We want to bid for a framework tender from the state plant-protection service. They are buying six-rotor spraying drones for village teams, so that people no longer walk the rice and cotton with knapsack sprayers. I'm planning on 2,000 a year. It has to carry 10 litres (10 kg), spray at least 2.5 L/min and fly 15 minutes on a charge. Ready to fly with an empty tank it may weigh 14.9 kg, packs included, because the teams' licence ends at 25 kg take-off. The service already owns packs and chargers: 22.2 V, 22 Ah, 91 x 206 x 64 mm, 2.55 kg. We get two per aircraft.

Folded, it must fit 1.1 x 1.0 x 0.6 m in a pickup bed. Open, it takes off from farm tracks, so no more than 2.2 m from blade tip to blade tip. One person opens it, changes the packs and drains the tank without tools. It gets hosed down every evening, so IP65, and everything outside lives with pesticide and sun. If a motor dies it has to come down under control. It must also take a flat, hard landing at three times its full weight.

Price wins these tenders, and after that how easily a district workshop can replace a broken piece. Aim for a works price of 4,000 euros without packs. Where a cheaper material does the job, take it and tell me what it costs us in weight. We assemble and test here and have a small machine shop. Around us there are suppliers for forgings, circuit boards, composites, sheet metal, springs, castings of every sort, extrusions, rubber, painting and anodising, and plastics by injection, blow and rotational moulding. None of the moulders has tools with unscrewing cores.

## Design

**Weight and thrust**

1. *Loads.* My weight sum comes to about 17.0 kg with packs, over the 14.9 kg allowed, so I size for 27 kg at take-off.
   - Hover: 27 x 9.81 / 6 = 44 N per rotor.
   - Full thrust: 96 N per rotor at 6,000 rpm.
   - Landing at three times the weight: 3 x 27 x 9.81 / 4 = 199 N per leg.
   - One motor dead: its opposite is stopped too, and four rotors carry 66 N each.

2. *Propeller, 586 mm (23 inch).* The rotors stand 702 mm from the centre and from each other, so the discs clear by 702 - 586 = 116 mm. A 26 inch propeller with the same gap would span 2.21 m, over the limit. A 20 inch one needs about 15 % more hover power, which cuts the flight at full weight to under 15 minutes.

3. *Motor.* Full thrust takes 2.5 N m, so hover takes 2.5 x 44 / 96 = 1.15 N m. The direct-drive outrunner gives 1.2 N m continuously and 2.8 N m at peak. With one motor dead the other four need 1.7 N m, which is for landing only. A reducer would add weight and wear for no need. The lower shaft bearing takes 96 N of thrust plus 40 N of spring preload.

4. *Packs in series.* Hover needs 6 x 1.15 N m x 429 rad/s = 2.96 kW at the shafts. At about 86 % efficiency that is 78 A from 44.4 V. In parallel it would be twice the current, and heavier leads.

**An arm that folds and still flies stiff**

5. *Fold sideways.* The outer arms swing 112 degrees about vertical pins, and each snaps into a clip on the next arm's hinge. Folding down would leave the motors about 18 mm above the mud (425 - 372 - 35). The price is an order of opening: an arm straightens only after its neighbour has swung clear.

6. *Lock with a sleeve, not a latch.* At full thrust the fold carries 96 N x 0.372 m = 36 N m. With a latch beside the pivot, that would work on the pin's 0.06 mm of play at every blade pass. Instead the moving half lies in a trough of the fixed half, and a threaded sleeve (42 x 6) screws over both. Its cone wedges them together, and an O-ring brakes it. Whether it stays tight as the nylon creeps has to be shown on a shaker. The pin carries the arm only while the sleeve is open.

7. *Two kinds of tube.* The inner tube is a 35 mm rounded square in aluminium: it can't turn in its clamp, and it takes threads. At the clamp it sees 96 N x 0.539 m = 52 N m, about 30 MPa with the lands inside it that hold the threads. The outer tube is carbon, 30 x 1 mm. At the hinge it sees 30 N m on 639 mm³, or 46 MPa.

8. *Close the root with a plate.* Each arm's moment becomes a couple between the body's floor and an upper plate: 96 x 0.564 / 0.054 = 1.0 kN. Carbon laminate would be lighter. The price aim decides for 1.5 mm aluminium, for this plate and for the avionics deck.

**Blades that fling themselves open**

9. *Hinged blades.* They stow along the folded arms. At 6,000 rpm a 36 g blade, with its mass about 127 mm out, pulls 0.036 x 0.127 x 628² = 1.8 kN. The eye has (19 - 10) x 10 = 90 mm², so 20 MPa on average, about a fifth of what moist glass-filled nylon breaks at. The peak beside the bush, fatigue and heat must still be worked out before release. The 6 mm pin is held in both the hub and its cover, so neither cheek takes the pull alone.

**Liquid, packs and ground**

10. *Packs between tank and body.* They lie in a bay in the tank's top, on a tray that slides out backward after two thumb screws. Packs on the roof would bring their leads in through the canopy, above the electronics. They sit 12 mm aft, against the liquid in the nose.

11. *Tank in HDPE, rotationally moulded.* Its floor funnels to a sump. A blow mould costs too much for 2,000 a year, and two injected halves would need a long weld in contact with pesticide. Brass inserts are pressed in hot afterwards.

12. *Spray line.* Filter, flow meter and diaphragm pump hang under the tank and feed four nozzles on the side and rear arms. At 2.5 L/min each 110-02 tip passes 0.63 L/min and needs 3 x (0.63 / 0.8)² = 1.9 bar. The pump is rated 5 L/min open. Behind it a cross parts the line to the two sides and holds the drain tap.

13. *Legs.* Four 18 x 1.5 mm tubes lean out 21 degrees to skids 518 mm apart. In the hard landing each bends by 199 N x 0.131 m = 26 N m at its socket, or 88 MPa.

**Leads and hoses across the fold**

14. Two power leads and a signal lead run inside each arm. Loose turns in the inner tube take up the 45 mm of slack that the straight arm gives back. A slit foam bung shuts the tube's root, and two holes drain what enters at the open fold. The 8 mm hoses run under the four spraying arms in rubber rings.

**Making it, 2,000 a year**

- Die-cast A380: hinges, root clamps, pods, hubs, leg sockets, tank brackets. They need draft; only fits, holes and the window for the motor's plug are machined. Both pod halves share one die.
- Injection moulded: body, tees, blades and sleeves in PA6-GF30, canopy in ASA, clips in acetal, cap and strainer in PP. The sleeve's thread is turned, since glass-filled nylon is too stiff to strip off a core. The cap's 1 mm thread does strip.
- Laser-cut aluminium: plate, deck, battery tray, pump tray.
- Sawn from extrusion or tube: inner arm tubes, legs, skids, nozzle rods.
- Turned: motor bases, bells, shafts, pins and bushes.
- Compression-moulded EPDM and silicone: collars, seals, hose rings, nozzle roots.
- Bought: motor kits, bearings, carbon tube, pump, drain tap, nozzles, radars, avionics, connectors, screws.

**Assembly and service**

1. Screw leg sockets, lower root clamps and distribution board to the body.
2. Push in the inner arms with their fixed hinges; close the roots with caps and upper plate.
3. Fit the legs, the dressed tank on its brackets, and the skids.
4. Build motors and pods on the outer arms, and seal each MR60 plug before its pod is closed; hang the arms on their pins and fit the clips.
5. Draw in the looms, plug them in, fit deck and canopy.
6. Test the motors, then fit the balanced propellers and the packs.

A workshop changes an outer arm by lifting canopy and deck, unplugging and drawing the loom, and undoing one pin screw; a spraying arm's hose also comes off its nozzle. Hub and cover are reamed together and stay a pair, and a broken blade means a new matched pair and fresh balancing.

**Check against the brief**

- *10 litres:* about 12 L to the brim by estimate; to be tested by filling.
- *14.9 kg, 25 kg at take-off:* missed, at about 17.0 and 27 kg. Aluminium in place of carbon costs about 0.1 kg in the upper plate (84 cm³ x 1.1 g/cm³), less in the deck, 0.27 kg in the inner tubes (243 cm³) and 0.19 kg in legs and skids (176 cm³), so going back to carbon there doesn't close the gap. The cast hinges, root clamps and pods, the inner tubes and the tank weigh only about 4 kg together by estimate, so all the rest but the packs, bought pieces too, must help them give up 2.1 of 17.0 - 5.1 = 11.9 kg, through thinner walls, lighter materials or lighter models; the share of each and the strength it keeps have to be worked out, and it may raise the price. Until about 2 kg is found, trial flights may load only 8 litres, and less if the drone turns out heavier than 17.0 kg on the scales.
- *Folded size:* met, 945 x 848 x 502 mm against 1,100 x 1,000 x 600.
- *Span:* met, 2 x 702 + 586 = 1,990 mm against 2,200.
- *15 minutes:* 78 A for the motors and about 2 A for pump and electronics empty 22 Ah in 16.5 minutes at full weight, with 9 % of the charge left after 15; to be tested.
- *2.5 L/min:* to be tested with the pump under pressure.
- *Motor failure:* 1.7 N m is within the 2.8 N m peak, but how long the windings stand it must be worked out. The four remaining rotors can't steer heading separately from tilt toward the dead arm. So the flight controller, if its maker confirms that it can, is to be set to let the heading go then and hold only tilt and rate of descent, so that the drone comes down level, though turning. To be tested.
- *Hard landing:* to be tested. The legs pass on stress, 88 MPa against 240 MPa proof, but the nylon tees, the floor and the tank's seats aren't proven and must be worked out first. A landing on two skid tips alone would put 398 N x 0.193 m on 215 mm³, 357 MPa, and bend the skids; to stand that they need a 2 mm wall (212 MPa), 0.13 kg heavier.
- *No tools:* met for arms, packs and draining. Without a drain tap, what is left would run out round a hand nut under the tank, and take gloves and a tub. So a tap with a hose tail sits in the line after the pump, and the pump empties the tank through it into a can before anyone opens that nut; with its cross it adds about 10 g. Whether the flight controller can run the pump with the motors disarmed must still be checked; if it can't, the gloves and the tub stay.
- *IP65:* to be tested, as is the plastics' life under pesticide and sun. The pods drain through open holes, so there the potted controllers and their plugs must stand water and dust themselves. The open motors' bearings are only shielded, and need rubber seals. The MR60 plugs have no seals, so each is to be sealed all round with neutral-cure silicone once it is plugged in (not in the model yet); a workshop can cut that away.
- *Repair:* legs, skids and whole outer arms unscrew, but a broken hinge half takes its bonded tube with it.
- *Price:* not costed, so the 4,000 euros stay open until quotes for all pieces are added up. Aluminium plates, nylon blades, the shared pod die and identical tee halves serve it.

Known weak spots: hover uses 96 % of the motors' continuous torque, and a full tank puts the centre of mass about 12 mm ahead of the rotors' centre by estimate, which loads the front motors more, to about 1.18 of 1.2 N m. That leaves almost nothing for hot days or wind: the drone must come down to 25 kg (1.06 N m in hover), or the motors must grow.

The model that follows doesn't have the 2.1 kg taken out yet, and I'm holding back its release for that.

design.py (build123d, millimetres) builds the pieces and their assembly, and ends with product, the parts list, where each made piece names the folder of its shop programs. Its other words: bodies: what moves as one, the first standing still; joins: how the copies of a body hold; joints: a tree, each at 0 in the pose drawn; stops: copies that meet at the end of a range; followers: pushed along until they touch; cables: drawn only; order: each copy with the way it comes from, and how far; show: about six seconds of the product at work; slings: cloth or cord fast to two bodies; limbs: a latch, tab or flap that bends as part of its piece; carries: the load of its use; yearly: how many are made in a year; spec: the ratings, loads, sizes and flows of such a product; drives: what moves each axis; tools: tool points with their payload; balances: it walks, flies, swims or balances; tolerances: datums, sizes and fits that matter, by piece. Part 1 of 4:

FILE: design.py
"""Six-rotor folding spray drone with a 10 litre tank, arms folded and blades stowed. The filler end is the front, at -y."""

from functools import cache
from math import cos, pi, radians, sin, tan

from build123d import *

# Arms. An arm's frame has x outward along the tube and z up, and stands on the body's centre.
ARMS = 6
ARM_Z = 425  # height of the tube axes
FOLD_R, FOLD_Y, FOLD_ANGLE = 330, 23, 112
ROTOR_R = 702
DRAFT, SHUT_OFF = 1, 3.5  # the latter where the halves of a die close on each other

# Centre body and canopy, heights from the tube axes
BODY_R, BODY_END, END_FLAT = 167, 169, 22
SIDE_FACE, WAIST, CORNER_FACE, REAR_FACE, FRONT_FACE = 33, (135, 60), 35, 43, 39
BODY_BOTTOM, BODY_RIM, BODY_WALL, BODY_FLOOR = -30, 30, 2.5, 2.5
FLOOR_TOP = BODY_BOTTOM + BODY_FLOOR
PORT_D = 47
RIB, RIB_H, WELL_RIB_R, RAIL_Y = 2, 7, 82, 26
GROMMET_AT, GROMMET_HOLE = (-105, 101), 20  # beside the way that the packs slide out
PUMP_LEAD, SENSOR_LEAD, SENSOR_WAYS = 5, 3.5, [(6 * cos(radians(a)), 6 * sin(radians(a))) for a in range(0, 360, 72)]
INLET, INLET_DEPTH, INLET_X, INLET_Y, INLET_POLE, INLET_SCREW = (20, 28, 14), 14, 22, 144, 7, 11.5  # the battery sockets in the floor
FUSE, FUSE_Y, FUSE_SCREW_X = (50, 20, 18), 108, 18
GASKET, CANOPY_SQUEEZE = 2.5, 0.5
CANOPY_RIM, CANOPY_WALL = BODY_RIM + GASKET - CANOPY_SQUEEZE, 2
DOME_TOP, DOME_FALL = 56, 0.00065  # the dome sinks by DOME_FALL x the radius squared
REAR_STEP, FRONT_STEP, BAND_STEP = 6.5, 12.5, 19
# rows of the raised panels: y, half width at the top of the step, and at its foot
BAND = [(175, 44, 57), (105, 52, 68), (35, 56.5, 75), (-35, 57.5, 77), (-105, 55, 71), (-175, 50, 60)]
REAR_PANEL = [[(175, 70, 75), (112, 83, 89), (50, 95, 102)], [(50, 95, 102), (42, 104, 111), (34, 113, 120)], [(34, 113, 120), (-2, 117, 123), (-38, 115, 121)]]
FRONT_PANEL = [(20, 115, 123), (-45, 117.5, 125.5), (-110, 114.5, 121), (-175, 107, 113)]
FRONT_EDGE, FRONT_EDGE_RUN = [(65, 0), (116, -33)], 6.5
CANOPY_SCREW_R, CANOPY_SEAT, CANOPY_BLEND = 159, 38.5, 1.2
CAMERA_SCREW_X, CAMERA_LEAD, TAIL_STEM = 15, 8, 10
PANEL = (88, 40, 4)

# Root clamps, plates and board
TUBE_ROOT, CLAMP_H, CLAMP_GAP = 113, 48, 1
SADDLE_X, SADDLE_L, SADDLE_WALL, CLAMP_BOLT_Y, CLAMP_BOSS, CLAMP_DOWEL = (118, 158), 10, 1.8, 20.5, 7.8, 6.2
DOWEL_PLAY, DOWEL_LEAD, DOWEL_CORE = 0.2, 0.3, 4.8  # the floor's holes are cored so small, and drilled to size in one jig
CLAMP_SCREWS = [(x, s * CLAMP_BOLT_Y) for x in SADDLE_X for s in (1, -1)]
CLAMP_LOCK_X = sum(SADDLE_X) / 2
PLATE_Z, PLATE_T, PLATE_INSET, PLATE_DOWEL, WELL_D = CLAMP_H / 2, 1.5, 4.5, 5.6, 150
PLATE_DOWELS, PLATE_SLOT, PLATE_CLEAR = CLAMP_SCREWS[:2], 6.4, 4.5  # only the inner pair of each clamp locates, and only along the arm
GNSS_AT = [(s * 22, -134) for s in (-1, 1)]  # at the nose, as far as can be from the battery leads at the tail
DECK, DECK_LIP, DECK_SLOT_X = (160, 104), (124, 9), 36  # each lip's length and height
DAMPER_R, DAMPER_D, DAMPER_H, DAMPER_NECK = 84, 13, 11, 6.5
DECK_Z = PLATE_Z + PLATE_T + DAMPER_H
BOARD_D, BOARD_T, BOARD_Z, BOARD_POST_R = 130, 2, -17, 56
POST_ANGLES = (30, 150, 210, 330)
SOCKET_R, AUX_R, AUX_ANGLES, BATTERY_PADS = 52, 54, (90, -90), ((9, 12), (-9, 12))

# Inner arm
INNER, INNER_CORNER, INNER_WALL, INNER_LAND, INNER_FIT = 35, 8, 1.2, 3.4, 0.2
COLLAR_D, COLLAR_X, COLLAR_RIBS = 54, (168, 184), 48
RING_W, INNER_RING_X, OUTER_RING_X = 8, 234, 480
HOSE_D, DELIVERY_L, SUCTION_D, SUCTION_L = 8, 34, 12, 37
INNER_EYE, OUTER_EYE = 24.5, 22
OUTLET_HOSE, BARB_D = (16, 3), 10.5  # wire-reinforced: outside and wall
DRAIN_X, BUNG_L, BUNG_SLIT, LOOM = 195, 5, 0.5, ((4, 0), (4, -5.5), (2.5, 5))  # each lead of the loom: diameter, height in the bung

# Fold, x from the pivot
SOCKET_X, SOCKET_W, TUBE_STOP = -64, 40, -14
FLANGE_X, FLANGE_BACK, EAR_X, EAR_R, EAR_Z = (-5, 7.5), -21, -17, 7, 24
HINGE_SCREW_X = (-52, -22)
BARREL_D, BARREL_X, TROUGH_D, SPLIT_Y = 33, (-8, 64), 33.4, 8.5
CORE_D, SEAT_X, LOOM_BORE = 39.4, 48, 27
LOCK_D, LOCK_PITCH, LOCK_START, LOCK_TURNS, LOCK_TIP = 42, 6, 12, 3, 1.4
LUG_R, LUG_Z, PIN_D = 6.5, 16, 6
EAR_PAD, LUG_PAD, PAD_RISE, HINGE_STOCK, FIT_X = 12.4, 10.6, 0.5, 0.4, (-3, 51.5)  # the pads round the pivot, the trough and the barrel in it are cast with stock and milled
BUSH_D, BUSH_FLANGE, BUSH_FLANGE_T, BUSH_L = 8, 12, 1, 7.9
SLEEVE_D, SLEEVE_L, SLEEVE_FLUTES, SLEEVE_LOCKED = 48, 49, 28, 8
BRAKE_RING, BRAKE_GROOVE, KEY_X = (32.5, 1.5), (45, 47), 38
SLEEVE_BACK = (48, 56, 56, 48, 56, 56)
CLIP_AT, CLIP_W, CLIP_LUG_Z, CLIP_WALL, CLIP_JAW, CLIP_MOUTH, CLIP_WEB = (1, -34.5), 11, 3.5, 1.6, 3.5, 26, 8
CLIP_ANGLE, JAW_ROOT = FOLD_ANGLE - 60 - 90, 3  # the jaws begin so far above and below the middle
OUTER, OUTER_WALL, OUTER_X = 30, 1, (FOLD_R + 14, ROTOR_R - 40)

# Pod, motor and propeller, x from the rotor axis
POD_R, POD_H, POD_WALL, POD_NECK, POD_TAIL, POD_FLARE, POD_FACE = 34.5, 18, 1.7, 17.5, -84, -46, 25
POD_EAR_SCREWS = [(x, y) for x in (-80, -71) for y in (20, -20)]
POD_END_SCREWS = [(8, 27.5), (8, -27.5)]
POD_EAR_T, POD_SLIT, POD_GASKET, POD_LOCK_X, POD_DOWEL = 6, 0.4, 1.2, -58, (3.2, 5, 4)
MOTOR_SCREW_R, PHASE_HOLE_X, NOZZLE_SCREW_Y = 17, -27, 18
PHASE_WINDOW, PHASE_LEAD, PHASE_PITCH = (10, 24, 3), 3.5, 6  # the motor's plug, 8 x 21, passes through the window
POD_DRAINS, POD_DRAIN = [(-32, 0), (15, 20.5), (15, -20.5)], 3
LAMP, LAMP_FLANGE = (45, 40, 18), 21.5
MOTOR_D, STATOR_D, STATOR_H, STATOR_Z, POST_D = 70, 62, 15, 27, 24
BASE_D, BASE_BOTTOM, BASE_TOP, BASE_PAD = 41, 16.8, 43, 24
BEARING = (10, 19, 5)  # 6800
BEARING_Z = (BASE_BOTTOM, BASE_TOP - 1 - BEARING[2])
RING_Z, RING_SEAT, BELL_UNDER, BELL_TOP = (23, 44), 67, 45, 50
FAN_SLOTS, FAN_W, FAN_R, FAN_TOP = 16, 6, 20, 47
SHAFT_HEAD, BELL_BORE = (12, 2), 10.5
HUB, HUB_T, HUB_FLOOR = (70, 22), 18.5, 5.7
COVER_T, COVER_SEAT, COVER_BORE, COVER_MIDDLE, COVER_END = 4.5, 2, 6.4, (12, 9), 10
LOBE_T, LOBE_ROUND, DIP_Y = 8, 4, (15.5, 22)  # the cover's ends, and the slope up to them
HUB_SCREWS = [(10 * cos(radians(a)), 10 * sin(radians(a))) for a in (45, 135, 225, 315)]  # 4 x M3 on PCD 20
COVER_SCREWS, COVER_BOSS = [(0, 12), (0, -12)], 6.4
BLADE_PIVOT, BLADE_PIN, BLADE_BUSH, ROOT_R, ROOT_T, SHIM_T = 25, 6, 10, 9.5, 10, 1
GATE_LAND = 0.4 - ROOT_R  # a flat behind the eye, where the gate is cut off
TRIM_POCKETS, TRIM_POCKET = [(x, y) for x in (6, -6) for y in (16.5, -16.5)], (5, 3.5)  # under the hub, for balancing putty
BLADE_MATCH, PROPELLER_UNBALANCE, BELL_UNBALANCE = 3, 2, 1.5  # g mm: between the two blades of a pair, and what balancing may leave (G6.3 is 3.7 for the rotor)
PIN_GRIP, PIN_SEAT = 4.5, 2.3  # how far a blade's pin stands in the cover, and the recess for its screw
BLADE_Z = BELL_TOP + HUB_FLOOR + SHIM_T + ROOT_T / 2
BLADE_TOE = ((2.8, 2.5), (0.7, 2.5), (1.5, 1.3), (2.2, 1.2), (1.7, 2.7), (2.7, 2.6))
# rows of a blade: x from the pivot, leading edge, trailing edge, pitch angle, thickness
BLADE = [[(3, 8.5, -8.5, 0, 5.1), (8, 9.5, -9.5, 0, 5.1), (12.5, 11.5, -11, 3, 5.1), (17, 14, -13.5, 7, 5.1)],
         [(17, 14, -13.5, 7, 5.1), (24, 13.8, -23, 12, 4.8), (31, 13.6, -31, 15.5, 4.5), (38, 13.4, -35.5, 17.5, 4.4),
          (45, 13.2, -37, 18, 4.4), (52, 13, -36.8, 18, 4.4), (59, 12.8, -36, 17.7, 4.4)],
         [(59, 12.8, -36, 17.7, 4.4), (108, 11.2, -30.4, 14.6, 3.9), (157, 9.6, -24.8, 11.6, 3.2), (207, 8, -19.1, 9.2, 2.6), (256, 6.4, -13.5, 7.4, 2)],
         [(256, 6.4, -13.5, 7.4, 2), (260, 5.9, -12.7, 7.3, 1.9), (264, 4.3, -11, 7.2, 1.7), (268, 0.5, -7, 7.1, 1.3)]]
BLADE_EDGE, CAMBER, BLADE_SHANK = 0.9, 0.035, 24  # within the shank, the section fills out toward the eye
BLADE_SPINE = [(6, 4, 2.2, 0), (15, 6.5, 3.7, 5.5), (27, 4.6, 4.7, 13.5), (38, 0.5, 4.6, 17.5)]  # x, half width, height, pitch angle
BLADE_SWING = (194, 180)  # until the leading edge, or the trailing edge, meets the hub
SPRAY_ARMS = (0, 1, 2, 3)
ROD_D, ROD_L, ROD_SCREW, ROOT_H, ROOT_FLANGE = 12, 110, 7, 30, 3
ROD_TOP, ROD_PIN = -5, (4, 24)

# Landing gear. A leg's frame has z up the leg from the skid's axis, and x outward.
SKID_X, SKID_L, SKID_D, SKID_WALL, FOAM_D, FOAM_L = 259, 516, 18, 1, 38, 172
SKID_Z = FOAM_D / 2
LEG_Y, LEG_LEAN, LEG_D, LEG_WALL = 65, 21, 18, 1.5
LEG_TOP = (ARM_Z + BODY_BOTTOM - SKID_Z) / cos(radians(LEG_LEAN))
LEG_SPAN = (SKID_D / 2, 397)  # the leg stands on the skid
TEE_W, TEE_H, TEE_R, TEE_EAR_Y, TEE_EAR_Z, TEE_EAR_T = 36, 44, 11.8, 14.5, 35, 4
EAR_HOLE, EAR_BOSS, EAR_HALF, EAR_SLIT, EAR_LIP = 14.5, 8, 6.5, 2.2, (14, 4)  # the screw bosses of the legs' clamps, and the lips along their slits
LEG_SOCKET_L, LEG_SOCKET_D, SOCKET_CLAMP_SCREWS, SOCKET_SKEW = 38, 24, (-22, -33), 22
LEG_FLANGE_T, LEG_LUG, SOCKET_FLARE, SOCKET_SLIT = 6, 12, (15.5, -17), -13
LEG_SCREWS = [(x, y) for x in (-17, 3) for y in (17, -17)]
BRACKET_D, BRACKET_SPAN, BRACKET_SCREWS, BRACKET_SKEW = 25, (-8, 30), (14, -2), 20
BRACKET_REACH, BRACKET_FOOT = 34, (18, 12, 5)  # the foot's width at the ring and at its tip, and its thickness
GUIDE_D, GUIDE_L, GUIDE_SLIT, GUIDE_EYE, GUIDE_LUG = 23, 13, 3, 20, 3
GUIDE_AT = ((1, 326), (3, 326), (2, 336))  # which leg has a hose guide, and how far up

# Tank, heights from TANK_Z
TANK_Z, TANK_WALL, TANK_TOP, TANK_BAY, TANK_BOTTOM, TANK_BLEND, SUMP_R = 248, 2.5, 66, 45, -100, 28, 44
# The skin is faired inside six outlines, each given by its right half from tail to nose.
TANK_FLOOR = [(50, 134, -72), (84, 132, -69), (97, 122, -66), (101, 111, -65), (103, 101, -64), (104, 92, -63), (104, 80, -62), (104, -100, -59), (102, -112, -58),
              (96, -126, -55), (58, -176, -49), (44, -194, -45), (23, -202, -43)]
TANK_STEP = [(51, 146, -48), (96, 145, -48), (112, 132, -46), (115, 119, -45), (118, 110, -44), (119, 97, -43), (120, 82, -43), (120, -102, -43), (119, -114, -43),
             (116, -132, -41), (66, -198, -24), (56, -228, -15), (29, -244, -11)]
TANK_WAIST = [(52, 153, -26), (106, 153, -26), (130, 139, -26), (131, 122, -26), (161, 127, -26), (158, 101, -26), (172, 90, -23), (172, -106, -23), (158, -114, -26),
              (161, -141, -26), (74, -216, 4), (66, -258, 20), (28, -294, 25)]
TANK_RIM = [*((x, y, TANK_BAY) for x, y in ((51, 149), (102, 149), (125, 135))), (128, 118, 59),
            *((x, y, TANK_TOP) for x, y in ((151, 120), (149, 100), (151, 88), (151, -100), (147, -112), (145, -132), (68, -206), (63, -256), (26, -292)))]
BAY_EDGE = [*((x, y, TANK_BAY) for x, y in ((48, 122), (86, 122), (103, 118))), (112, 105, 59),
            *((x, y, TANK_TOP) for x, y in ((114, 97), (114, 90), (114, 83), (114, -96), (114, -116), (109, -134), (80, -140), (52, -140), (26, -140)))]
BAY_FLOOR = [(x, y, TANK_BAY) for x, y in ((45, 101), (76, 103), (95, 104), (102, 99), (104, 93), (104, 87), (104, 81), (104, -94), (104, -110), (100, -125), (74, -128), (50, -128), (25, -128))]
WING, SHOULDER = 6, 9  # the points of each outline at which the wing's side and the slant to the nose begin
GROOVE_CLEAR, GROOVE_HALF, GROOVE_MOUTH = 14, 11, 23
NECK_Y, NECK_D, NECK_HOLE, NECK_TOP, NECK_FOOT, NECK_DRAFT = -235, 87, 71, 94, 70, 1.5
FILLER_PITCH, FILLER_START, FILLER_TIP, FILLER_PLAY, NECK_RIDGE, CAP_RIDGE = 6, -15.5, 1, 0.15, 1.2, 1  # the filler thread, 90 x 6
OUTLET_Y, OUTLET_BORE, OUTLET_HOLE, OUTLET_D, OUTLET_PITCH, OUTLET_L = -50, 25, 34, 33.25, 2.309, 22  # G1 to ISO 228
OUTLET_FLANGE, OUTLET_SEAL, OUTLET_SQUEEZE, OUTLET_NUT = (46, 2.5), 3, 0.6, (41, 6)
INSERT_D, INSERT_L, INSERT_PROUD, INSERT_HOLE = 8, 8, 0.2, 7.5  # the pocket is narrower than the knurl, which melts its way in
CAP_D, CAP_H, CAP_WALL, CAP_PAD, CAP_LOBES, CAP_GASKET, STRAINER_FLANGE = 118, 22, 2.2, 1.6, 10, 2, 1.5
GASKET_D, GASKET_SQUEEZE = (90, 77), 0.3
CAP_SEAT = CAP_GASKET - GASKET_SQUEEZE
STRAP_W, STRAP_T, STRAP_REACH, STRAP_RING, STRAP_BORE, STRAP_LUG, VENT_D = 15, 2, 84, 102, 86.4, (30, 61), 8
STRAINER_D, STRAINER_RIM, STRAINER_H = (70, 56), 76, 56

# Battery and pump tray
PACK, PACK_Y = (91, 206, 64), 12  # the packs lie aft, against the liquid in the nose
SHEET, SHEET_BEND = 1.5, 2
BATTERY_ROOM, LIP_H, LIP_L, CATCH_X, CATCH_Y = (PACK[0] + 1, PACK[1] / 2 + 1), 14, (190, 100), 72, 114
BATTERY_Z = TANK_Z + TANK_BAY + INSERT_PROUD + SHEET
PLUG_GRIP, LATCH_W, LATCH_BARB = 0.06, 8, 0.6
SIDE_TEE_X, SIDE_TEE_Y, TEE_LUG, TEE_LUG_T, TEE_BALL = 116, 10, 11.5, 4.5, HOSE_D / 2 + 3.6
BATTERY_PAD, BATTERY_PAD_Y, LIP_PAD = (170, 40), 78, (94, 7, 1.5)
BELT_Y, BELT_W, BELT_T, BELT_SLOT = (36, -36), 25, 1.2, (86, 6.5)
TRAY, TRAY_DROP = (164, 284), 56
FORK_W, CATCH_SLOT, TRAY_SLOT = 7.6, (9.4, 6.4), (7.6, 5)  # forks and slots take the 1 % by which a rotomoulded tank's seats stray
TRAY_SEATS, TRAY_SEAT_Z, TRAY_POST = [(s * x, y) for x, y in ((25, -122), (40, 100)) for s in (1, -1)], -76, 30
TRAY_Z = TANK_Z + TRAY_SEAT_Z - INSERT_PROUD - TRAY_POST - SHEET
PORT_DROP, LINE_X = 41, -72
PUMP_AT, PUMP_SCREWS = (LINE_X, 55), [(x, y) for x in (-20, -70) for y in (31, -31)]
METER_AT, TERRAIN_AT, UNIT_SCREW = (LINE_X, -27), (56, 14), 14
RADAR_DROP = 30


def turned(x, y, angle):
    return x * cos(radians(angle)) - y * sin(radians(angle)), x * sin(radians(angle)) + y * cos(radians(angle))


def hole(at, along, d, depth, tap=0, ream=False, flat=False):
    """A drilled hole; tap is the length of its thread, d then the thread's size."""
    return dict(at=tuple(at), along=tuple(along), d=d, depth=depth, tap=tap, ream=ream, flat=flat)


PITCH = {3: 0.5, 4: 0.7, 6: 1}
UP, DOWN = (0, 0, 1), (0, 0, -1)
FLIP, ALONG = Rot(X=180), Plane.YZ.location


def drill(holes):
    """Cuts holes from the part being built."""
    cutters = []
    for h in holes:
        r = (h["d"] - PITCH[h["d"]] if h["tap"] else h["d"]) / 2
        side = [(h["d"] / 2, 0), (h["d"] / 2, h["tap"]), (r, h["tap"])] if h["tap"] else [(r, 0)]
        outline = [(0, 0), *side, (r, h["depth"]), (0, h["depth"] + (0 if h["flat"] else 0.6 * r))]
        cutters.append(Plane(h["at"], z_dir=h["along"]).location * spun(outline[:3] + outline[-1:] if h["tap"] == h["depth"] else outline))
    add(cutters, mode=Mode.SUBTRACT)


def thread(male, d, pitch, start, end):
    return {"male": male, "d": d, "pitch": pitch, "from": start, "to": end}


def threads(holes, wall=None):
    """The tapped holes of a list, as the product names them; wall, if they go through one."""
    return [thread(False, h["d"], PITCH[h["d"]], h["at"], tuple(Vector(h["at"]) + Vector(h["along"]) * (wall or h["tap"]))) for h in holes if h["tap"]]


def spun(outline, axis=Axis.Z):
    """An outline of (radius, length) revolved about Z or X."""
    with BuildPart() as part:
        with BuildSketch(Plane.XZ):
            with BuildLine():
                Polyline([p if axis == Axis.Z else p[::-1] for p in outline], close=True)
            make_face()
        revolve(axis=axis)
    return part.part


def shape(corners, radius=0):
    """A polygon with rounded corners."""
    with BuildSketch() as sketch:
        with BuildLine():
            Polyline(corners, close=True)
        make_face()
        if radius:
            fillet(sketch.vertices(), radius)
    face = sketch.face()
    return face if face.normal_at().Z > 0 else -face


def square(side, radius):
    with BuildSketch() as sketch:
        RectangleRounded(side, side, radius)
    return sketch.face()


def post(d, z0, z1, draft=DRAFT):
    """A round boss or pin, d across at z0, that narrows toward z1."""
    return spun([(0, z0), (d / 2, z0), (d / 2 - abs(z1 - z0) * tan(radians(draft)), z1), (0, z1)])


def dowel(d, z0, z1):
    """A cast pin with a lead-in."""
    r = d / 2 - (z1 - z0) * tan(radians(DRAFT))
    return spun([(0, z0), (d / 2, z0), (r, z1 - 2 * DOWEL_LEAD), (r - DOWEL_LEAD, z1), (0, z1)])


def pad(face, z0, z1, draft=DRAFT):
    """A face raised from z0 to z1, narrowing as it goes."""
    with BuildPart() as part:
        extrude(Pos(Z=z0) * face, abs(z1 - z0), taper=draft)
        if (part.part.center().Z > z0) != (z1 > z0):
            mirror(about=Plane.XY.offset(z0), mode=Mode.REPLACE)
    return part.part


def block(x, y, z):
    return Solid.make_box(x[1] - x[0], y[1] - y[0], z[1] - z[0], Plane((x[0], y[0], z[0])))


def oblong(x, y, radius=0):
    return shape([(x[0], y[0]), (x[1], y[0]), (x[1], y[1]), (x[0], y[1])], radius)


def rod(d, start, end):
    way = Vector(end) - Vector(start)
    return Solid.make_cylinder(d / 2, way.length, Plane(start, z_dir=way))


AROUND = [Rot(Z=360 / ARMS * k) for k in range(ARMS)]
LEGS = [Pos(s * SKID_X, y, SKID_Z) * Rot(Z=90 - 90 * s) * Rot(Y=-LEG_LEAN) for s in (1, -1) for y in (LEG_Y, -LEG_Y)]
LEG_FEET = [leg * Pos(Z=LEG_TOP) * Rot(Y=LEG_LEAN) for leg in LEGS]  # level, where each leg's axis meets the body


# ---------------------------------------------------------------- centre body

@cache
def body_plan(inset=0.0):
    """Outline of body and canopy: a flat face for each arm, a waist between them, and bowed ends."""
    right = [turned(BODY_R, REAR_FACE, 60), turned(BODY_R, -CORNER_FACE, 60), WAIST, (BODY_R, SIDE_FACE), (BODY_R, -SIDE_FACE),
             (WAIST[0], -WAIST[1]), turned(BODY_R, CORNER_FACE, -60), turned(BODY_R, -FRONT_FACE, -60)]
    with BuildSketch() as plan:
        with BuildLine():
            for s in (1, -1):
                Polyline([(s * x, y) for x, y in right])
                Line((-END_FLAT, s * BODY_END), (END_FLAT, s * BODY_END))
                for x, y in (right[0], right[-1]):
                    TangentArc((s * END_FLAT, BODY_END * y / abs(y)), (s * x, y), tangent=(s, 0))
        make_face()
        fillet([v for v in plan.vertices() if abs(v.X) > END_FLAT + 1], 8)
        if inset:
            offset(amount=-inset)
    face = plan.face()
    return face if face.normal_at().Z > 0 else -face


END_WALL = Pos(0, -BODY_END, BODY_RIM) * Rot(X=DRAFT) * Pos(Z=-BODY_RIM) * Rot(X=90)  # on the front wall, z outward
TAIL_WALL = Rot(Z=180) * END_WALL
CLAMP_POINTS = [turned(x, y, 60 * k) for k in range(ARMS) for x, y in CLAMP_SCREWS + [(CLAMP_LOCK_X, 0)]]
LEG_POINTS = [tuple((foot * Pos(x, y)).position)[:2] for foot in LEG_FEET for x, y in LEG_SCREWS]
INLET_POINTS = [(s * INLET_X, INLET_Y + y) for s in (-1, 1) for y in (INLET_SCREW, -INLET_SCREW)]
FUSE_POINTS = [(s * FUSE_SCREW_X, FUSE_Y) for s in (1, -1)]
BOARD_POINTS = [turned(BOARD_POST_R, 0, a) for a in POST_ANGLES]
BODY_HOLES = [hole((wall * Pos(x, 0)).position, -Plane(wall).z_dir, d, 5) for wall, x, d in
              ((END_WALL, CAMERA_SCREW_X, 3.4), (END_WALL, -CAMERA_SCREW_X, 3.4), (END_WALL, 0, CAMERA_LEAD), (TAIL_WALL, 0, TAIL_STEM))]
FLOOR_HOLES = [hole((x, y, BODY_BOTTOM), UP, CLAMP_DOWEL + DOWEL_PLAY, 8) for x, y in CLAMP_POINTS]
PORTS = [hole((*turned(BODY_R + 0.5, 0, 60 * k), 0), (*turned(-1, 0, 60 * k), 0), PORT_D, 5) for k in range(ARMS)]


@cache
def body_skin():
    with BuildPart() as skin:
        add(pad(body_plan(), BODY_RIM, BODY_BOTTOM))
        fillet(skin.faces().sort_by(Axis.Z)[0].edges(), 4)
    return skin.part


@cache
def body_room():
    """The inside of the tub, with its ribs, pads and posts standing in it."""
    with BuildPart() as room:
        add(pad(body_plan(BODY_WALL), BODY_RIM, FLOOR_TOP))
        fillet(room.faces().sort_by(Axis.Z)[0].edges(), 1.5)
        r, low, high = WELL_RIB_R, FLOOR_TOP - 1, FLOOR_TOP + RIB_H
        add(spun([(r - RIB / 2, low), (r + RIB / 2, low), (r + RIB / 2 - 0.15, high), (r - RIB / 2 + 0.15, high)]), mode=Mode.SUBTRACT)
        spoke = pad(oblong((20, r), (-RIB / 2, RIB / 2)), low, high - 2)
        rails = [pad(oblong((r * 0.96, BODY_R), (y - RIB / 2, y + RIB / 2)), low, high - 1) for y in (RAIL_Y, -RAIL_Y)]
        beds = [pad(oblong((x - RIB / 2, x + RIB / 2), (-CLAMP_BOLT_Y, CLAMP_BOLT_Y)), low, -CLAMP_H / 2) for x in SADDLE_X]
        add([turn * rib for turn in AROUND for rib in (spoke, *rails, *beds)], mode=Mode.SUBTRACT)
        braces = [pad(oblong((51, 150), (y - RIB / 2, y + RIB / 2)), low, high + 9) for y in (LEG_Y + 8, LEG_Y - 8)]
        braces = [brace.split(Plane((51, 0, high), z_dir=(-0.4, 0, 1)), Keep.BOTTOM) for brace in braces]
        add([Rot(Z=a) * Pos(Y=y) * rib for a in (0, 180) for y in (0, -2 * LEG_Y) for rib in braces], mode=Mode.SUBTRACT)
        add([Pos(p) * post(CLAMP_DOWEL + 3.8, low, -CLAMP_H / 2) for p in CLAMP_POINTS], mode=Mode.SUBTRACT)
        add([Pos(p) * post(7, low, BOARD_Z) for p in BOARD_POINTS], mode=Mode.SUBTRACT)
    return room.part


def body_pins():
    """Screw holes, socket windows and the cable hole that the mould forms."""
    w, d = INLET[1] / 2 + 0.3, INLET[2] / 2 + 0.3
    return [*(Pos(p) * post(DOWEL_CORE, -CLAMP_H / 2, BODY_BOTTOM) for p in CLAMP_POINTS), *(Pos(p) * post(4.6, FLOOR_TOP, BODY_BOTTOM) for p in LEG_POINTS),
            *(Pos(p) * post(2.5, BOARD_Z, FLOOR_TOP, 0.5) for p in BOARD_POINTS), Pos(GROMMET_AT) * post(GROMMET_HOLE, FLOOR_TOP, BODY_BOTTOM),
            *(Pos(p) * post(3.4, FLOOR_TOP, BODY_BOTTOM) for p in INLET_POINTS + FUSE_POINTS),
            *(Pos(x, INLET_Y) * pad(oblong((-w, w), (-d, d), 0.6), FLOOR_TOP, BODY_BOTTOM) for x in (INLET_X, -INLET_X))]


@cache
def body_moulding():
    with BuildPart() as body:
        add(body_skin())
        add(body_room(), mode=Mode.SUBTRACT)
        add(body_pins(), mode=Mode.SUBTRACT)
    return body.part


def make_centre_body():
    with BuildPart() as body:
        add(body_moulding())
        drill(BODY_HOLES + FLOOR_HOLES)
        for port in PORTS:
            drill([port])
    return body.part


def dome(x, y):
    return DOME_TOP - DOME_FALL * (x * x + y * y)


def canopy_panel(rows, step, wall):
    """A raised panel of the canopy, lofted from tail to nose; with wall, the room under it."""
    drop, sections = wall * 1.03, []
    for y, top, foot in rows:
        high = Vector(top - 0.4 * wall, y, dome(top, y) + step - drop)
        low = Vector(foot - 0.4 * wall, y, dome(foot, y) - drop)
        low += (low - high) * 0.3
        left = [Vector(-p.X, y, p.Z) for p in (high, low)]
        corners = [high, low, Vector(low.X, y, -10), Vector(-low.X, y, -10), *left[::-1]]
        crown = Edge.make_three_point_arc(left[0], (0, y, dome(0, y) + step - drop), high)
        sections.append(Wire([crown, *(Edge.make_line(a, b) for a, b in zip(corners, corners[1:]))]))
    return Solid.make_loft(sections)


def creases(part, hollow):
    """The hollow or the raised edges of the canopy, above its rim."""
    sides = {}
    for face in part.faces():
        for edge in face.edges():
            sides.setdefault(edge, []).append(face.normal_at(edge @ 0.5))
    sharp = [(edge, n[0] - n[1]) for edge, n in sides.items() if len(n) == 2 and n[0].get_angle(n[1]) > 20 and (edge @ 0.5).Z > CANOPY_RIM + 0.1]
    return [edge for edge, across in sharp if part.is_inside(edge @ 0.5 + across.normalized() * 0.3) == hollow]


@cache
def canopy_skin(wall=0.0):
    """The canopy as a solid; with wall, the room inside it."""
    a, b = (Vector(x, y, dome(x, y) + FRONT_STEP - wall * 1.15) for x, y in FRONT_EDGE)
    out = Vector(a.Y - b.Y, b.X - a.X).normalized() * FRONT_EDGE_RUN
    slope = (b - a).cross(out + Vector(0, 0, dome(a.X + out.X, a.Y + out.Y) - dome(a.X, a.Y) + REAR_STEP - FRONT_STEP))
    with BuildPart() as front:
        add(canopy_panel(FRONT_PANEL, FRONT_STEP, wall))
        for s in (1, -1):
            split(bisect_by=Plane((s * a.X, a.Y, a.Z), z_dir=(s * slope.X, slope.Y, slope.Z)), keep=Keep.BOTTOM)
    with BuildPart() as skin:
        radius = 0.5 / DOME_FALL + 13
        with Locations(Pos(Z=DOME_TOP - radius) * Rot(X=90) * Rot(Z=-90)):
            Sphere(radius - wall)
        add(block((-200, 200), (-200, 200), (-20, 90)), mode=Mode.INTERSECT)
        add(canopy_panel(REAR_PANEL[0], REAR_STEP, wall).fuse(*(canopy_panel(rows, REAR_STEP, wall) for rows in REAR_PANEL[1:])))
        add(front.part)
        add(canopy_panel(BAND, BAND_STEP, wall))
        add(pad(body_plan(wall), CANOPY_RIM, 90, 3), mode=Mode.INTERSECT)
        fillet(creases(skin.part, hollow=not wall), CANOPY_BLEND)
    return skin.part


def canopy_bosses():
    """A post under each screw, standing on the root clamp."""
    boss = spun([(0, PLATE_Z), (3.5, PLATE_Z), (3.7, CANOPY_SEAT - CANOPY_WALL), (6.1, CANOPY_SEAT - CANOPY_WALL), (6.4, 54), (0, 54)])
    return [turn * Pos(X=CANOPY_SCREW_R) * boss for turn in AROUND]


def canopy_feet():
    """What stands below the rim of each post."""
    return [boss.split(Plane.XY.offset(CANOPY_RIM), Keep.BOTTOM) for boss in canopy_bosses()]


def canopy_seats():
    seat = spun([(0, PLATE_Z), (1.7, PLATE_Z), (1.85, CANOPY_SEAT), (4.1, CANOPY_SEAT), (4.4, 56), (0, 56)])
    return [turn * Pos(X=CANOPY_SCREW_R) * seat for turn in AROUND]


@cache
def canopy_room():
    with BuildPart() as room:
        add(canopy_skin(CANOPY_WALL))
        add(canopy_bosses(), mode=Mode.SUBTRACT)
    return room.part


def make_canopy():
    with BuildPart() as canopy:
        add(canopy_skin())
        add(canopy_room(), mode=Mode.SUBTRACT)
        add(canopy_feet())
        add(canopy_seats(), mode=Mode.SUBTRACT)
    return canopy.part


def make_canopy_gasket():  # silicone of 30 Shore A
    with BuildPart() as gasket:
        extrude(body_plan(), GASKET)
        extrude(body_plan(BODY_WALL + 0.05), -2.5)
        extrude(body_plan(BODY_WALL + 1.25), 3, both=True, mode=Mode.SUBTRACT)
    return gasket.part


# Both halves of a root clamp are drawn above the tube; the lower one is turned over.
CLAMP_SPLIT, CLAMP_BACK, CLAMP_FOOT = CLAMP_GAP / 2, CLAMP_H / 2, -BODY_BOTTOM
ROOT_CLAMP_HOLES = [*(hole((x, y, z), along, 3, 11.5, tap=10.2) for x, y in CLAMP_SCREWS for z, along in ((CLAMP_SPLIT, UP), (CLAMP_FOOT, DOWN))),
                    hole((CLAMP_LOCK_X, 0, CLAMP_FOOT), DOWN, 3.2, 14)]
CLAMP_CAP_HOLES = [*(hole((x, y, CLAMP_BACK + PLATE_T), DOWN, 3.4, CLAMP_BACK + 2) for x, y in CLAMP_SCREWS), hole((CLAMP_LOCK_X, 0, CLAMP_BACK), DOWN, 3.4, 8),
                   hole((CANOPY_SCREW_R, 0, CLAMP_BACK), DOWN, 3, 9, tap=7.6)]


def saddle_section(x, grow=0.0):
    """The upper half of the tube's outline, with sides that open toward the split."""
    half, corner, lean = INNER / 2 + grow, INNER_CORNER + grow, tan(radians(SHUT_OFF))
    foot, top = half + (half - corner) * lean, half - corner * lean
    with BuildSketch() as section:
        Polygon((foot, 0), (top, half), (-top, half), (-foot, 0), align=None)
        fillet(section.vertices().group_by(Axis.Y)[-1], corner)
    return Plane.YZ.offset(x) * section.face()


def clamp_seat():
    """The tube's room, with a lead-in at the outer end."""
    mouth = SADDLE_X[1] + SADDLE_L / 2
    with BuildPart() as seat:
        loft([saddle_section(TUBE_ROOT - 5), saddle_section(mouth - 1.4), saddle_section(mouth + 0.1, 0.6)], ruled=True)
    return seat.part


@cache
def clamp_half():
    """Two ribbed saddles on a spine."""
    with BuildPart() as half:
        for x in SADDLE_X:
            with BuildPart():
                extrude(saddle_section(x - SADDLE_L / 2, SADDLE_WALL), SADDLE_L, dir=(1, 0, 0))
                add(pad(oblong((x - SADDLE_L / 2, x + SADDLE_L / 2), (-30, 30)), CLAMP_SPLIT, CLAMP_BACK), mode=Mode.INTERSECT)
            add(pad(oblong((x - 2.2, x + 2.2), (-CLAMP_BOLT_Y, CLAMP_BOLT_Y)), CLAMP_SPLIT, CLAMP_BACK))
        add([Pos(p) * post(CLAMP_BOSS, CLAMP_SPLIT, CLAMP_BACK) for p in CLAMP_SCREWS])
        add([Pos(X=x) * post(7.4, INNER / 2, CLAMP_BACK) for x in (CLAMP_LOCK_X, CANOPY_SCREW_R)])
        add(pad(oblong((TUBE_ROOT - 2.5, SADDLE_X[1]), (-2.2, 2.2)), INNER / 2, CLAMP_BACK))
        add(clamp_seat(), mode=Mode.SUBTRACT)
    return half.part


@cache
def clamp_cap_casting():
    """Its two inner dowels stand in the upper plate, and take the arm's thrust. It floats 0.2 on its screws until they are drawn tight."""
    with BuildPart() as cap:
        add(clamp_half())
        add([Pos(p) * dowel(PLATE_DOWEL, CLAMP_BACK, CLAMP_BACK + PLATE_T) for p in PLATE_DOWELS])
    return cap.part


@cache
def root_clamp_casting():
    """Its five dowels stand in the floor: they take the arm's thrust, and the screws' force past the nylon. The spine ends in the tube's stop, behind a land."""
    with BuildPart() as clamp:
        add(clamp_half())
        add(pad(oblong((TUBE_ROOT - 2.5, TUBE_ROOT), (-2.2, 2.2)), INNER / 2, INNER / 2 - 2.5))
        add([Pos(p) * dowel(CLAMP_DOWEL, CLAMP_BACK, CLAMP_FOOT) for p in CLAMP_SCREWS + [(CLAMP_LOCK_X, 0)]])
    return clamp.part


def make_root_clamp():
    with BuildPart() as clamp:
        add(root_clamp_casting())
        drill(ROOT_CLAMP_HOLES)
    return clamp.part


def make_clamp_cap():  # four screws draw it down on the tube across the gap
    with BuildPart() as cap:
        add(clamp_cap_casting())
        drill(CLAMP_CAP_HOLES)
    return cap.part


GNSS_POINTS = [(x, y + s * UNIT_SCREW) for x, y in GNSS_AT for s in (1, -1)]
DECK_POINTS = [turned(DAMPER_R, 0, a) for a in POST_ANGLES]


def upper_plate_plan():
    with BuildSketch() as plan:
        add(body_plan(PLATE_INSET))
        with PolarLocations(CANOPY_SCREW_R + 3, ARMS):
            SlotOverall(18, 12, mode=Mode.SUBTRACT)
        Circle(WELL_D / 2, mode=Mode.SUBTRACT)
        with Locations((0, FUSE_Y)):
            RectangleRounded(FUSE[0] + 6, FUSE[1] + 6, 6, mode=Mode.SUBTRACT)
        with Locations([turned(112, 0, a) for a in POST_ANGLES]):
            Circle(18, mode=Mode.SUBTRACT)
        with Locations([turn * Pos(p) for turn in AROUND for p in PLATE_DOWELS]):
            SlotOverall(PLATE_SLOT, PLATE_DOWEL + DOWEL_PLAY, rotation=90, mode=Mode.SUBTRACT)
        with Locations([turn * Pos(p) for turn in AROUND for p in [*CLAMP_SCREWS[2:], (CLAMP_LOCK_X, 0)]]):
            Circle(PLATE_CLEAR / 2, mode=Mode.SUBTRACT)
        with Locations(DECK_POINTS):
            Circle(DAMPER_NECK / 2, mode=Mode.SUBTRACT)
        with Locations(GNSS_POINTS):
            Circle(1.7, mode=Mode.SUBTRACT)
    return plan.face()


def make_upper_plate():
    with BuildPart() as plate:
        extrude(upper_plate_plan(), PLATE_T, dir=UP)
    return plate.part


DECK_REACH = DECK[1] / 2 - SHEET


def deck_plan():
    """The level part of the deck, with slots for the arms' signal leads."""
    with BuildSketch() as plan:
        RectangleRounded(DECK[0], 2 * (DECK_REACH - SHEET_BEND), 5)
        with GridLocations(2 * DECK_SLOT_X, 40, 2, 2):
            SlotOverall(26, 10, rotation=90, mode=Mode.SUBTRACT)
        with Locations(DECK_POINTS):
            Circle(DAMPER_NECK / 2, mode=Mode.SUBTRACT)
    return plan.face()


def make_deck():
    """A channel that floats on four dampers with all that it carries, 210 g: it bounces at 17 Hz and rocks at 30, under the rotors' 53 to 100 Hz,
    and first bends at 250 Hz, above the blades' passing. Its lips stop it 3.5 over the upper plate in a hard landing."""
    with BuildPart() as deck:
        extrude(deck_plan(), SHEET, dir=UP)
        add([Pos(Z=SHEET) * Rot(Z=a) * Rot(X=180) * lip(DECK_REACH, *DECK_LIP) for a in (90, -90)])
    return deck.part


def front_panel_plan():
    with BuildSketch() as plan:
        RectangleRounded(*PANEL[:2], 6)
        Circle(CAMERA_LEAD / 2, mode=Mode.SUBTRACT)
        with GridLocations(2 * CAMERA_SCREW_X, 0, 2, 1):
            Circle(2, mode=Mode.SUBTRACT)
    return plan.face()


def make_front_panel():
    with BuildPart() as panel:
        extrude(front_panel_plan(), PANEL[2], dir=UP)
    return panel.part


def make_distribution_board():
    with BuildPart() as board:
        with BuildSketch():
            Circle(BOARD_D / 2)
            with Locations(BOARD_POINTS):
                Circle(1.6, mode=Mode.SUBTRACT)
            with Locations(BATTERY_PADS):
                Circle(2.2, mode=Mode.SUBTRACT)
            with Locations([turned(SOCKET_R + 2, y, 60 * k) for k in range(ARMS) for y in (3.6, -3.6)]):
                Circle(1.35, mode=Mode.SUBTRACT)
            with Locations([turned(AUX_R - 1, y, a) for a in AUX_ANGLES for y in (2.5, -2.5)]):
                Circle(0.95, mode=Mode.SUBTRACT)
        extrude(amount=BOARD_T)
    return board.part


# ---------------------------------------------------------------- arms and folds

INNER_X = (TUBE_ROOT, FOLD_R + TUBE_STOP)
HINGE_SCREWS = [(x, way) for x in HINGE_SCREW_X for way in (UP, (0, 1, 0), (0, -1, 0))]
INNER_TUBE_HOLES = [hole(Vector(x, 0, 0) + Vector(way) * INNER / 2, -Vector(way), 3, 6, tap=4.6) for x, way in
                    [(CLAMP_LOCK_X, UP), (CLAMP_LOCK_X, DOWN), *((FOLD_R + x, way) for x, way in HINGE_SCREWS)]]
INNER_TUBE_HOLES += [hole((DRAIN_X, y, -INNER / 2), UP, 3, 3) for y in (6.5, -6.5)]  # what runs in at the open fold drains here


def inner_tube_section():
    """Each side has a land inside for the screws' threads."""
    wall, land = INNER / 2 - INNER_WALL, INNER / 2 - INNER_LAND
    with BuildSketch() as section:
        RectangleRounded(INNER, INNER, INNER_CORNER)
        offset(amount=-INNER_WALL, mode=Mode.SUBTRACT)
        with PolarLocations(0, 4):
            add(shape([(wall, -3.6), (wall, 3.6), (land, 2.4), (land, -2.4)]))
    return section.face()


def make_inner_tube():
    with BuildPart() as tube:
        extrude(Plane.YZ.offset(INNER_X[0]) * inner_tube_section(), INNER_X[1] - INNER_X[0], dir=(1, 0, 0))
        drill(INNER_TUBE_HOLES)
    return tube.part


def make_loom_bung():
    """Closed-cell foam that shuts the tube's root. It goes in from the well after the loom, whose three leads are laid in through the slit.
    The tube squeezes the slit shut."""
    with BuildPart() as bung:
        with BuildSketch():
            add(Face(inner_tube_section().inner_wires()[0]))
            offset(amount=0.4)
            for d, z in LOOM:
                with Locations((0, z)):
                    Circle(d / 2, mode=Mode.SUBTRACT)
            add(oblong((-BUNG_SLIT / 2, BUNG_SLIT / 2), (min(z for d, z in LOOM), INNER)), mode=Mode.SUBTRACT)
        extrude(amount=BUNG_L, dir=UP)
    return bung.part


def collar_hollow():
    return post(PORT_D - 3.6, -5, 10)


def make_root_collar():
    """A ribbed rubber collar along z that seals the tube into the body's port."""
    length = COLLAR_X[1] - COLLAR_X[0]
    with BuildPart() as collar:
        add(spun([(0, -4.5), (PORT_D / 2 - 0.5, -4.5), (PORT_D / 2 + 0.3, -3.7), (PORT_D / 2 + 0.3, 0),
                  (COLLAR_D / 2, 0), (COLLAR_D / 2, length), (0, length)]))
        with BuildSketch(Plane.XY.offset(1.5)):
            with PolarLocations(COLLAR_D / 2 + 0.3, COLLAR_RIBS):
                Circle(0.9)
        extrude(amount=length, mode=Mode.SUBTRACT)
        extrude(square(INNER - 1, INNER_CORNER - 0.5), length, both=True, mode=Mode.SUBTRACT)
        add(collar_hollow(), mode=Mode.SUBTRACT)
    return collar.part


def hose_ring(bore, eye):
    """A rubber band that grips a tube, with an eye for a hose."""
    with BuildPart() as ring:
        with BuildSketch():
            add(bore)
            offset(amount=3.1)
            with Locations(eye):
                Circle(HOSE_D / 2 + 2)
                Circle(HOSE_D / 2 + 0.1, mode=Mode.SUBTRACT)
            add(bore, mode=Mode.SUBTRACT)
        extrude(amount=RING_W)
    return ring.part


def make_inner_hose_ring():
    return hose_ring(square(INNER - 1.8, INNER_CORNER - 0.9), (0, -INNER_EYE))


def make_outer_hose_ring():
    return hose_ring(Face(Wire.make_circle(OUTER / 2 - 0.8)), (0, -OUTER_EYE))


def lock_turn(sweep_angle, major, tip):
    """Part of a turn of the lock thread: right hand, 42 x 6, flanks at 60 degrees."""
    r = CORE_D / 2 - 0.4
    foot = tip / 2 + (major / 2 - r) * tan(radians(30))
    with BuildPart() as turn:
        path = Edge.make_helix(LOCK_PITCH, LOCK_PITCH * sweep_angle / 360, r)
        sweep(Plane.XZ * shape([(r, -foot), (major / 2, -tip / 2), (major / 2, tip / 2), (r, foot)]), path, is_frenet=True)
    return turn.part


def lock_ridges(start, sweep_angle):
    """One half of the fold's share of the thread, from an angle to +y."""
    ridge = lock_turn(sweep_angle, LOCK_D, LOCK_TIP)
    return [Plane.YZ.location * Pos(Z=LOCK_START + LOCK_PITCH * (k + start / 360)) * Rot(Z=start) * ridge for k in range(LOCK_TURNS)]


def socket_section(width):
    half = width / 2
    lean = half * tan(radians(DRAFT))
    with BuildSketch() as section:
        Polygon((half, 0), (half - lean, half), (lean - half, half), (-half, 0), (lean - half, -half), (half - lean, -half), align=None)
        fillet([v for v in section.vertices() if abs(v.Y) > 1], INNER_CORNER + (width - INNER) / 2)
    return section.face()


def trough(stock=0.0):
    """The room that the moving half swings into, open toward +y."""
    r, reach = TROUGH_D / 2, 40
    with BuildPart() as room:
        with BuildSketch(Plane.YZ.offset(BARREL_X[0] - 1)):
            Circle(r)
            Polygon((0, -r), (reach, -r - 0.4), (reach, r + 0.4), (0, r), align=None)
        extrude(amount=70)
        add(Rot(Z=DRAFT) * block((BARREL_X[0] - 0.6, 70), (-30, reach), (-30, 30)), mode=Mode.INTERSECT)
        if stock:
            add(half_shell([(r + 0.5, FIT_X[0]), (r - stock, FIT_X[0] + 1), (r - stock, 70), (r + 0.5, 70)]), mode=Mode.SUBTRACT)
    return room.part

def socket_core():
    """The socket is cast to size: the tube fits at its floor, and epoxy fills the draft toward its mouth."""
    with BuildPart() as core:
        add(Plane.YZ.location * pad(square(INNER + INNER_FIT, INNER_CORNER + INNER_FIT / 2), TUBE_STOP, SOCKET_X, -0.6))
        add(Plane.YZ.location * pad(square(INNER - 3, INNER_CORNER - 1.5), TUBE_STOP, TUBE_STOP + 2.5, 3))
        add(Plane.YZ.location * post(LOOM_BORE, TUBE_STOP, BARREL_X[0]))
    return core.part


def half_shell(outline):
    """The side toward -y of a ring about X: the stock on a fit of the fold."""
    return spun(outline, Axis.X).split(Plane.XZ, Keep.TOP)


def pivot_pads(d, z, stock):
    return [Pos(Y=FOLD_Y) * post(d, s * (z - 2 * PAD_RISE), s * (z + stock), 3) for s in (1, -1)]


FIXED_HINGE_HOLES = [hole((0, FOLD_Y, EAR_Z), DOWN, BUSH_D, 2 * EAR_Z + 2, ream=True), hole((*CLIP_AT, CLIP_LUG_Z), DOWN, 3.1, 9),
                     *(hole(Vector(x, 0, 0) + Vector(way) * SOCKET_W / 2, -Vector(way), 3.2, 5) for x, way in HINGE_SCREWS)]


@cache
def fixed_hinge_casting(stock=0.0):
    """With stock, as it leaves the die; without, as milled."""
    seat, ear_top = SEAT_X + (CORE_D - BARREL_D) / 2, EAR_Z - PAD_RISE
    with BuildPart() as stub:
        add(spun([(0, FLANGE_X[1] - 2), (CORE_D / 2, FLANGE_X[1] - 2), (CORE_D / 2, SEAT_X), (BARREL_D / 2, seat), (0, seat)], Axis.X))
        add(lock_ridges(58, 244))
        split(bisect_by=Plane.XZ.offset(-SPLIT_Y))
    with BuildSketch() as ear:
        add(shape([(FLANGE_X[1], FLANGE_BACK), (FLANGE_X[1], FOLD_Y + EAR_R), (EAR_X, FOLD_Y + EAR_R), (EAR_X, 7), (FLANGE_X[0], -2), (FLANGE_X[0], FLANGE_BACK)]))
        fillet(ear.vertices().sort_by_distance((EAR_R, 40))[0], EAR_R)
        fillet([v for v in ear.vertices() if v.X < FLANGE_X[0] + 0.1 and v.Y > -5], 3)
    with BuildSketch() as lug:
        with Locations((CLIP_AT[0], CLIP_AT[1] + 5.5)):
            RectangleRounded(12, 23, 3)
        # the stop against which the clip stands square to the neighbour's tube
        add(Pos(CLIP_AT) * Rot(Z=CLIP_ANGLE) * shape([(0, CLIP_W / 2), (CLIP_WEB + 2.5, CLIP_W / 2), (CLIP_WEB + 2.5, CLIP_W / 2 + 3), (-3, CLIP_W / 2 + 6)], 0.8))
    with BuildPart() as hinge:
        add([pad(ear.face(), 0, s * ear_top) for s in (1, -1)])
        for s in (1, -1):
            split(bisect_by=Plane((0, FLANGE_BACK + 5, s * (EAR_Z - 5)), z_dir=(0, -1, s)), keep=Keep.BOTTOM)
        extrude(Plane.YZ.offset(SOCKET_X) * socket_section(SOCKET_W), FLANGE_X[0] + 2 - SOCKET_X, dir=(1, 0, 0))
        extrude(Plane.YZ.offset(SOCKET_X) * socket_section(SOCKET_W + 1.6), 4, dir=(1, 0, 0))
        add([pad(lug.face(), 0, s * CLIP_LUG_Z) for s in (1, -1)])
        add(stub.part)
        add([trough(stock), socket_core()], mode=Mode.SUBTRACT)
        add(pivot_pads(EAR_PAD, EAR_Z, stock))
        # a rim round each upper screw, a round boss between them, and a fan of hollows on each ear
        top = SOCKET_W / 2
        add([Pos(X=x) * spun([(3.2, top - 0.2), (4.7, top - 0.2), (4.4, top + 0.7), (3.5, top + 0.7)]) for x in HINGE_SCREW_X])
        add(Pos(X=sum(HINGE_SCREW_X) / 2) * post(13, top - 0.5, top + 0.7, 10))
        for a, reach in ((188, 14.5), (218, 17), (246, 19), (275, 24)):
            fan = shape([turned(r, 0, a + s * w) for r, w, s in ((8.5, 9, -1), (reach, 150 / reach, -1), (reach, 150 / reach, 1), (8.5, 9, 1))], 0.8)
            add([Pos(Y=FOLD_Y) * pad(fan, s * ear_top, s * (ear_top - 1.5), 5) for s in (1, -1)], mode=Mode.SUBTRACT)
    return hinge.part


def make_fixed_hinge():
    with BuildPart() as hinge:
        add(fixed_hinge_casting())
        drill(FIXED_HINGE_HOLES)
    return hinge.part


TUBE_SEAT = OUTER_X[0] - FOLD_R
MOVING_HINGE_HOLES = [hole((0, FOLD_Y, LUG_Z), DOWN, PIN_D, 2 * LUG_Z + 2, ream=True), hole((BARREL_X[1], 0, 0), (-1, 0, 0), OUTER + 0.25, BARREL_X[1] - TUBE_SEAT),
                      hole((KEY_X, CORE_D / 2, 0), (0, -1, 0), 3.1, 6)]


@cache
def moving_hinge_casting(stock=0.0):
    """With stock, as it leaves the die; without, as milled."""
    r, seat, lug_top = BARREL_D / 2, SEAT_X + (CORE_D - BARREL_D) / 2, LUG_Z - PAD_RISE
    with BuildPart() as back:
        add(spun([(0, FLANGE_X[1] + 0.3), (r, FLANGE_X[1] + 0.3), (CORE_D / 2, FLANGE_X[1] + 1.3), (CORE_D / 2, SEAT_X), (r - 0.5, seat + 0.5), (0, seat + 0.5)], Axis.X))
        add(lock_ridges(-72, 144))
        for s in (1, -1):
            split(bisect_by=Plane((0, SPLIT_Y, s * 16.8), z_dir=(0, 1, -s * tan(radians(DRAFT)))))
    with BuildSketch() as lug:
        with Locations((0, FOLD_Y)):
            Circle(LUG_R)
        Polygon((-LUG_R, SPLIT_Y + 1), (LUG_R, SPLIT_Y + 1), (LUG_R, FOLD_Y), (-LUG_R, FOLD_Y), align=None)
    with BuildPart() as knuckle:
        add([pad(lug.face(), 0, s * lug_top, 2) for s in (1, -1)])
        add(pivot_pads(LUG_PAD, LUG_Z, stock))
        add([pad(oblong((-3.6, 3.6), (SPLIT_Y + 3.5, FOLD_Y - 5.8)), s * lug_top, s * 5, 2.5) for s in (1, -1)], mode=Mode.SUBTRACT)
    with BuildPart() as hinge:
        add(spun([(0, BARREL_X[0]), (r - 1.1, BARREL_X[0]), (r, BARREL_X[0] + 6.5), (r, BARREL_X[1] - 1.5), (r - 0.5, BARREL_X[1]), (0, BARREL_X[1])], Axis.X))
        if stock:
            add(half_shell([(r - 0.2, FIT_X[0] + 0.5), (r + stock, FIT_X[0] + 1.5), (r + stock, FIT_X[1] - 1), (r - 0.2, FIT_X[1])]))
        add(back.part)
        add(knuckle.part)
        add(spun([(0, BARREL_X[0]), (LOOM_BORE / 2 + 0.45, BARREL_X[0]), (LOOM_BORE / 2, TUBE_SEAT), (OUTER / 2 - 0.2, BARREL_X[1]), (0, BARREL_X[1])], Axis.X), mode=Mode.SUBTRACT)
        add([Pos(Y=FOLD_Y) * post(PIN_D - 0.8, s * (LUG_Z + stock), 0, 1.5) for s in (1, -1)], mode=Mode.SUBTRACT)
    return hinge.part


def make_moving_hinge():
    with BuildPart() as hinge:
        add(moving_hinge_casting())
        drill(MOVING_HINGE_HOLES)
    return hinge.part


# Outlines of turned pieces are (radius, z).
BUSH_BORE, BUSH_FIT = PIN_D + 0.03, BUSH_D + 0.03
BUSH_OUTLINE = [(BUSH_FIT / 2 - 0.3, -BUSH_L), (BUSH_FIT / 2, -BUSH_L + 0.6), (BUSH_FIT / 2, 0), (BUSH_FLANGE / 2, 0), (BUSH_FLANGE / 2, BUSH_FLANGE_T)]
PIN_L, PIN_FIT, PIN_HEAD = 2 * (EAR_Z + BUSH_FLANGE_T) + 0.2, PIN_D - 0.03, (8, 1.5)
PIN_OUTLINE = [(PIN_FIT / 2 - 0.4, -PIN_L), (PIN_FIT / 2, -PIN_L + 0.8), (PIN_FIT / 2, 0), (PIN_HEAD[0] / 2, 0), (PIN_HEAD[0] / 2, PIN_HEAD[1])]
PIN_HOLES = [hole((0, 0, -PIN_L), UP, 3, 9, tap=7)]


def turned_part(outline, bore=0, holes=()):
    with BuildPart() as part:
        add(spun([(bore / 2, outline[0][1]), *outline, (bore / 2, outline[-1][1])]))
        if holes:
            drill(holes)
    return part.part


def make_pivot_bush():
    return turned_part(BUSH_OUTLINE, BUSH_BORE)


def make_pivot_pin():
    """A slip fit, captive between its head and a screw, so that it comes out without a press."""
    return turned_part(PIN_OUTLINE, holes=PIN_HOLES)


SLEEVE_BORE, SLEEVE_LIP, SLEEVE_GROOVE = CORE_D + 0.4, BARREL_D + 0.8, (LOCK_D + 0.4, 1.7)
SLEEVE_RELIEF, SLEEVE_SEAT = (22, 31.5), SEAT_X - SLEEVE_LOCKED - 0.2
SLEEVE_CONE = SLEEVE_SEAT + (SLEEVE_BORE - SLEEVE_LIP) / 2
SLEEVE_INSIDE = [(SLEEVE_BORE / 2 + 0.8, 0), (SLEEVE_BORE / 2, 0.8), (SLEEVE_BORE / 2, SLEEVE_SEAT), (SLEEVE_LIP / 2, SLEEVE_CONE), (SLEEVE_LIP / 2, SLEEVE_L)]
BRAKE_D = BRAKE_RING[0] + 2 * BRAKE_RING[1]
SLEEVE_CORE = [(SLEEVE_BORE / 2 - 0.3, 0), (SLEEVE_BORE / 2 - 0.8, SLEEVE_SEAT), (SLEEVE_LIP / 2 - 0.3, SLEEVE_CONE - 0.5), (SLEEVE_LIP / 2 - 0.45, SLEEVE_L)]


def sleeve_with(inside):
    """Along z from its mouth."""
    r = SLEEVE_D / 2
    with BuildPart() as sleeve:
        add(spun([(r, 0), (r - 0.45, 34), (r - 2.6, 42), (r - 2.7, SLEEVE_L - 0.8), (r - 3.5, SLEEVE_L), *inside[::-1]]))
        with PolarLocations(r + 0.9, SLEEVE_FLUTES):
            add(post(4.2, 42, 2.5, 0.9), mode=Mode.SUBTRACT)
    return sleeve.part


def make_lock_sleeve():  # the thread is turned: filled nylon doesn't strip off a core, and the moulds have none that unscrews
    """The cone behind the thread wedges both halves of the fold together. An O-ring in the lip grips the barrel over the last turns, so that it can't shake loose."""
    groove = lock_turn(360, *SLEEVE_GROOVE)
    with BuildPart() as sleeve:
        add(sleeve_with(SLEEVE_INSIDE))
        for k in range(-2, 4):
            add(Pos(Z=LOCK_START - SLEEVE_LOCKED + k * LOCK_PITCH) * groove & rod(SLEEVE_D, (0, 0, -9), (0, 0, SLEEVE_RELIEF[0] + 3)), mode=Mode.SUBTRACT)
        add(rod(SLEEVE_GROOVE[0] + 0.1, (0, 0, SLEEVE_RELIEF[0]), (0, 0, SLEEVE_RELIEF[1])), mode=Mode.SUBTRACT)
        add(rod(BRAKE_D, (0, 0, BRAKE_GROOVE[0]), (0, 0, BRAKE_GROOVE[1])), mode=Mode.SUBTRACT)
    return sleeve.part


# where the neighbour's folded tube passes the clip's pivot
NEIGHBOUR = Rot(Z=-60) * Pos(FOLD_R, FOLD_Y) * Rot(Z=FOLD_ANGLE) * Pos(-FOLD_R, -FOLD_Y)
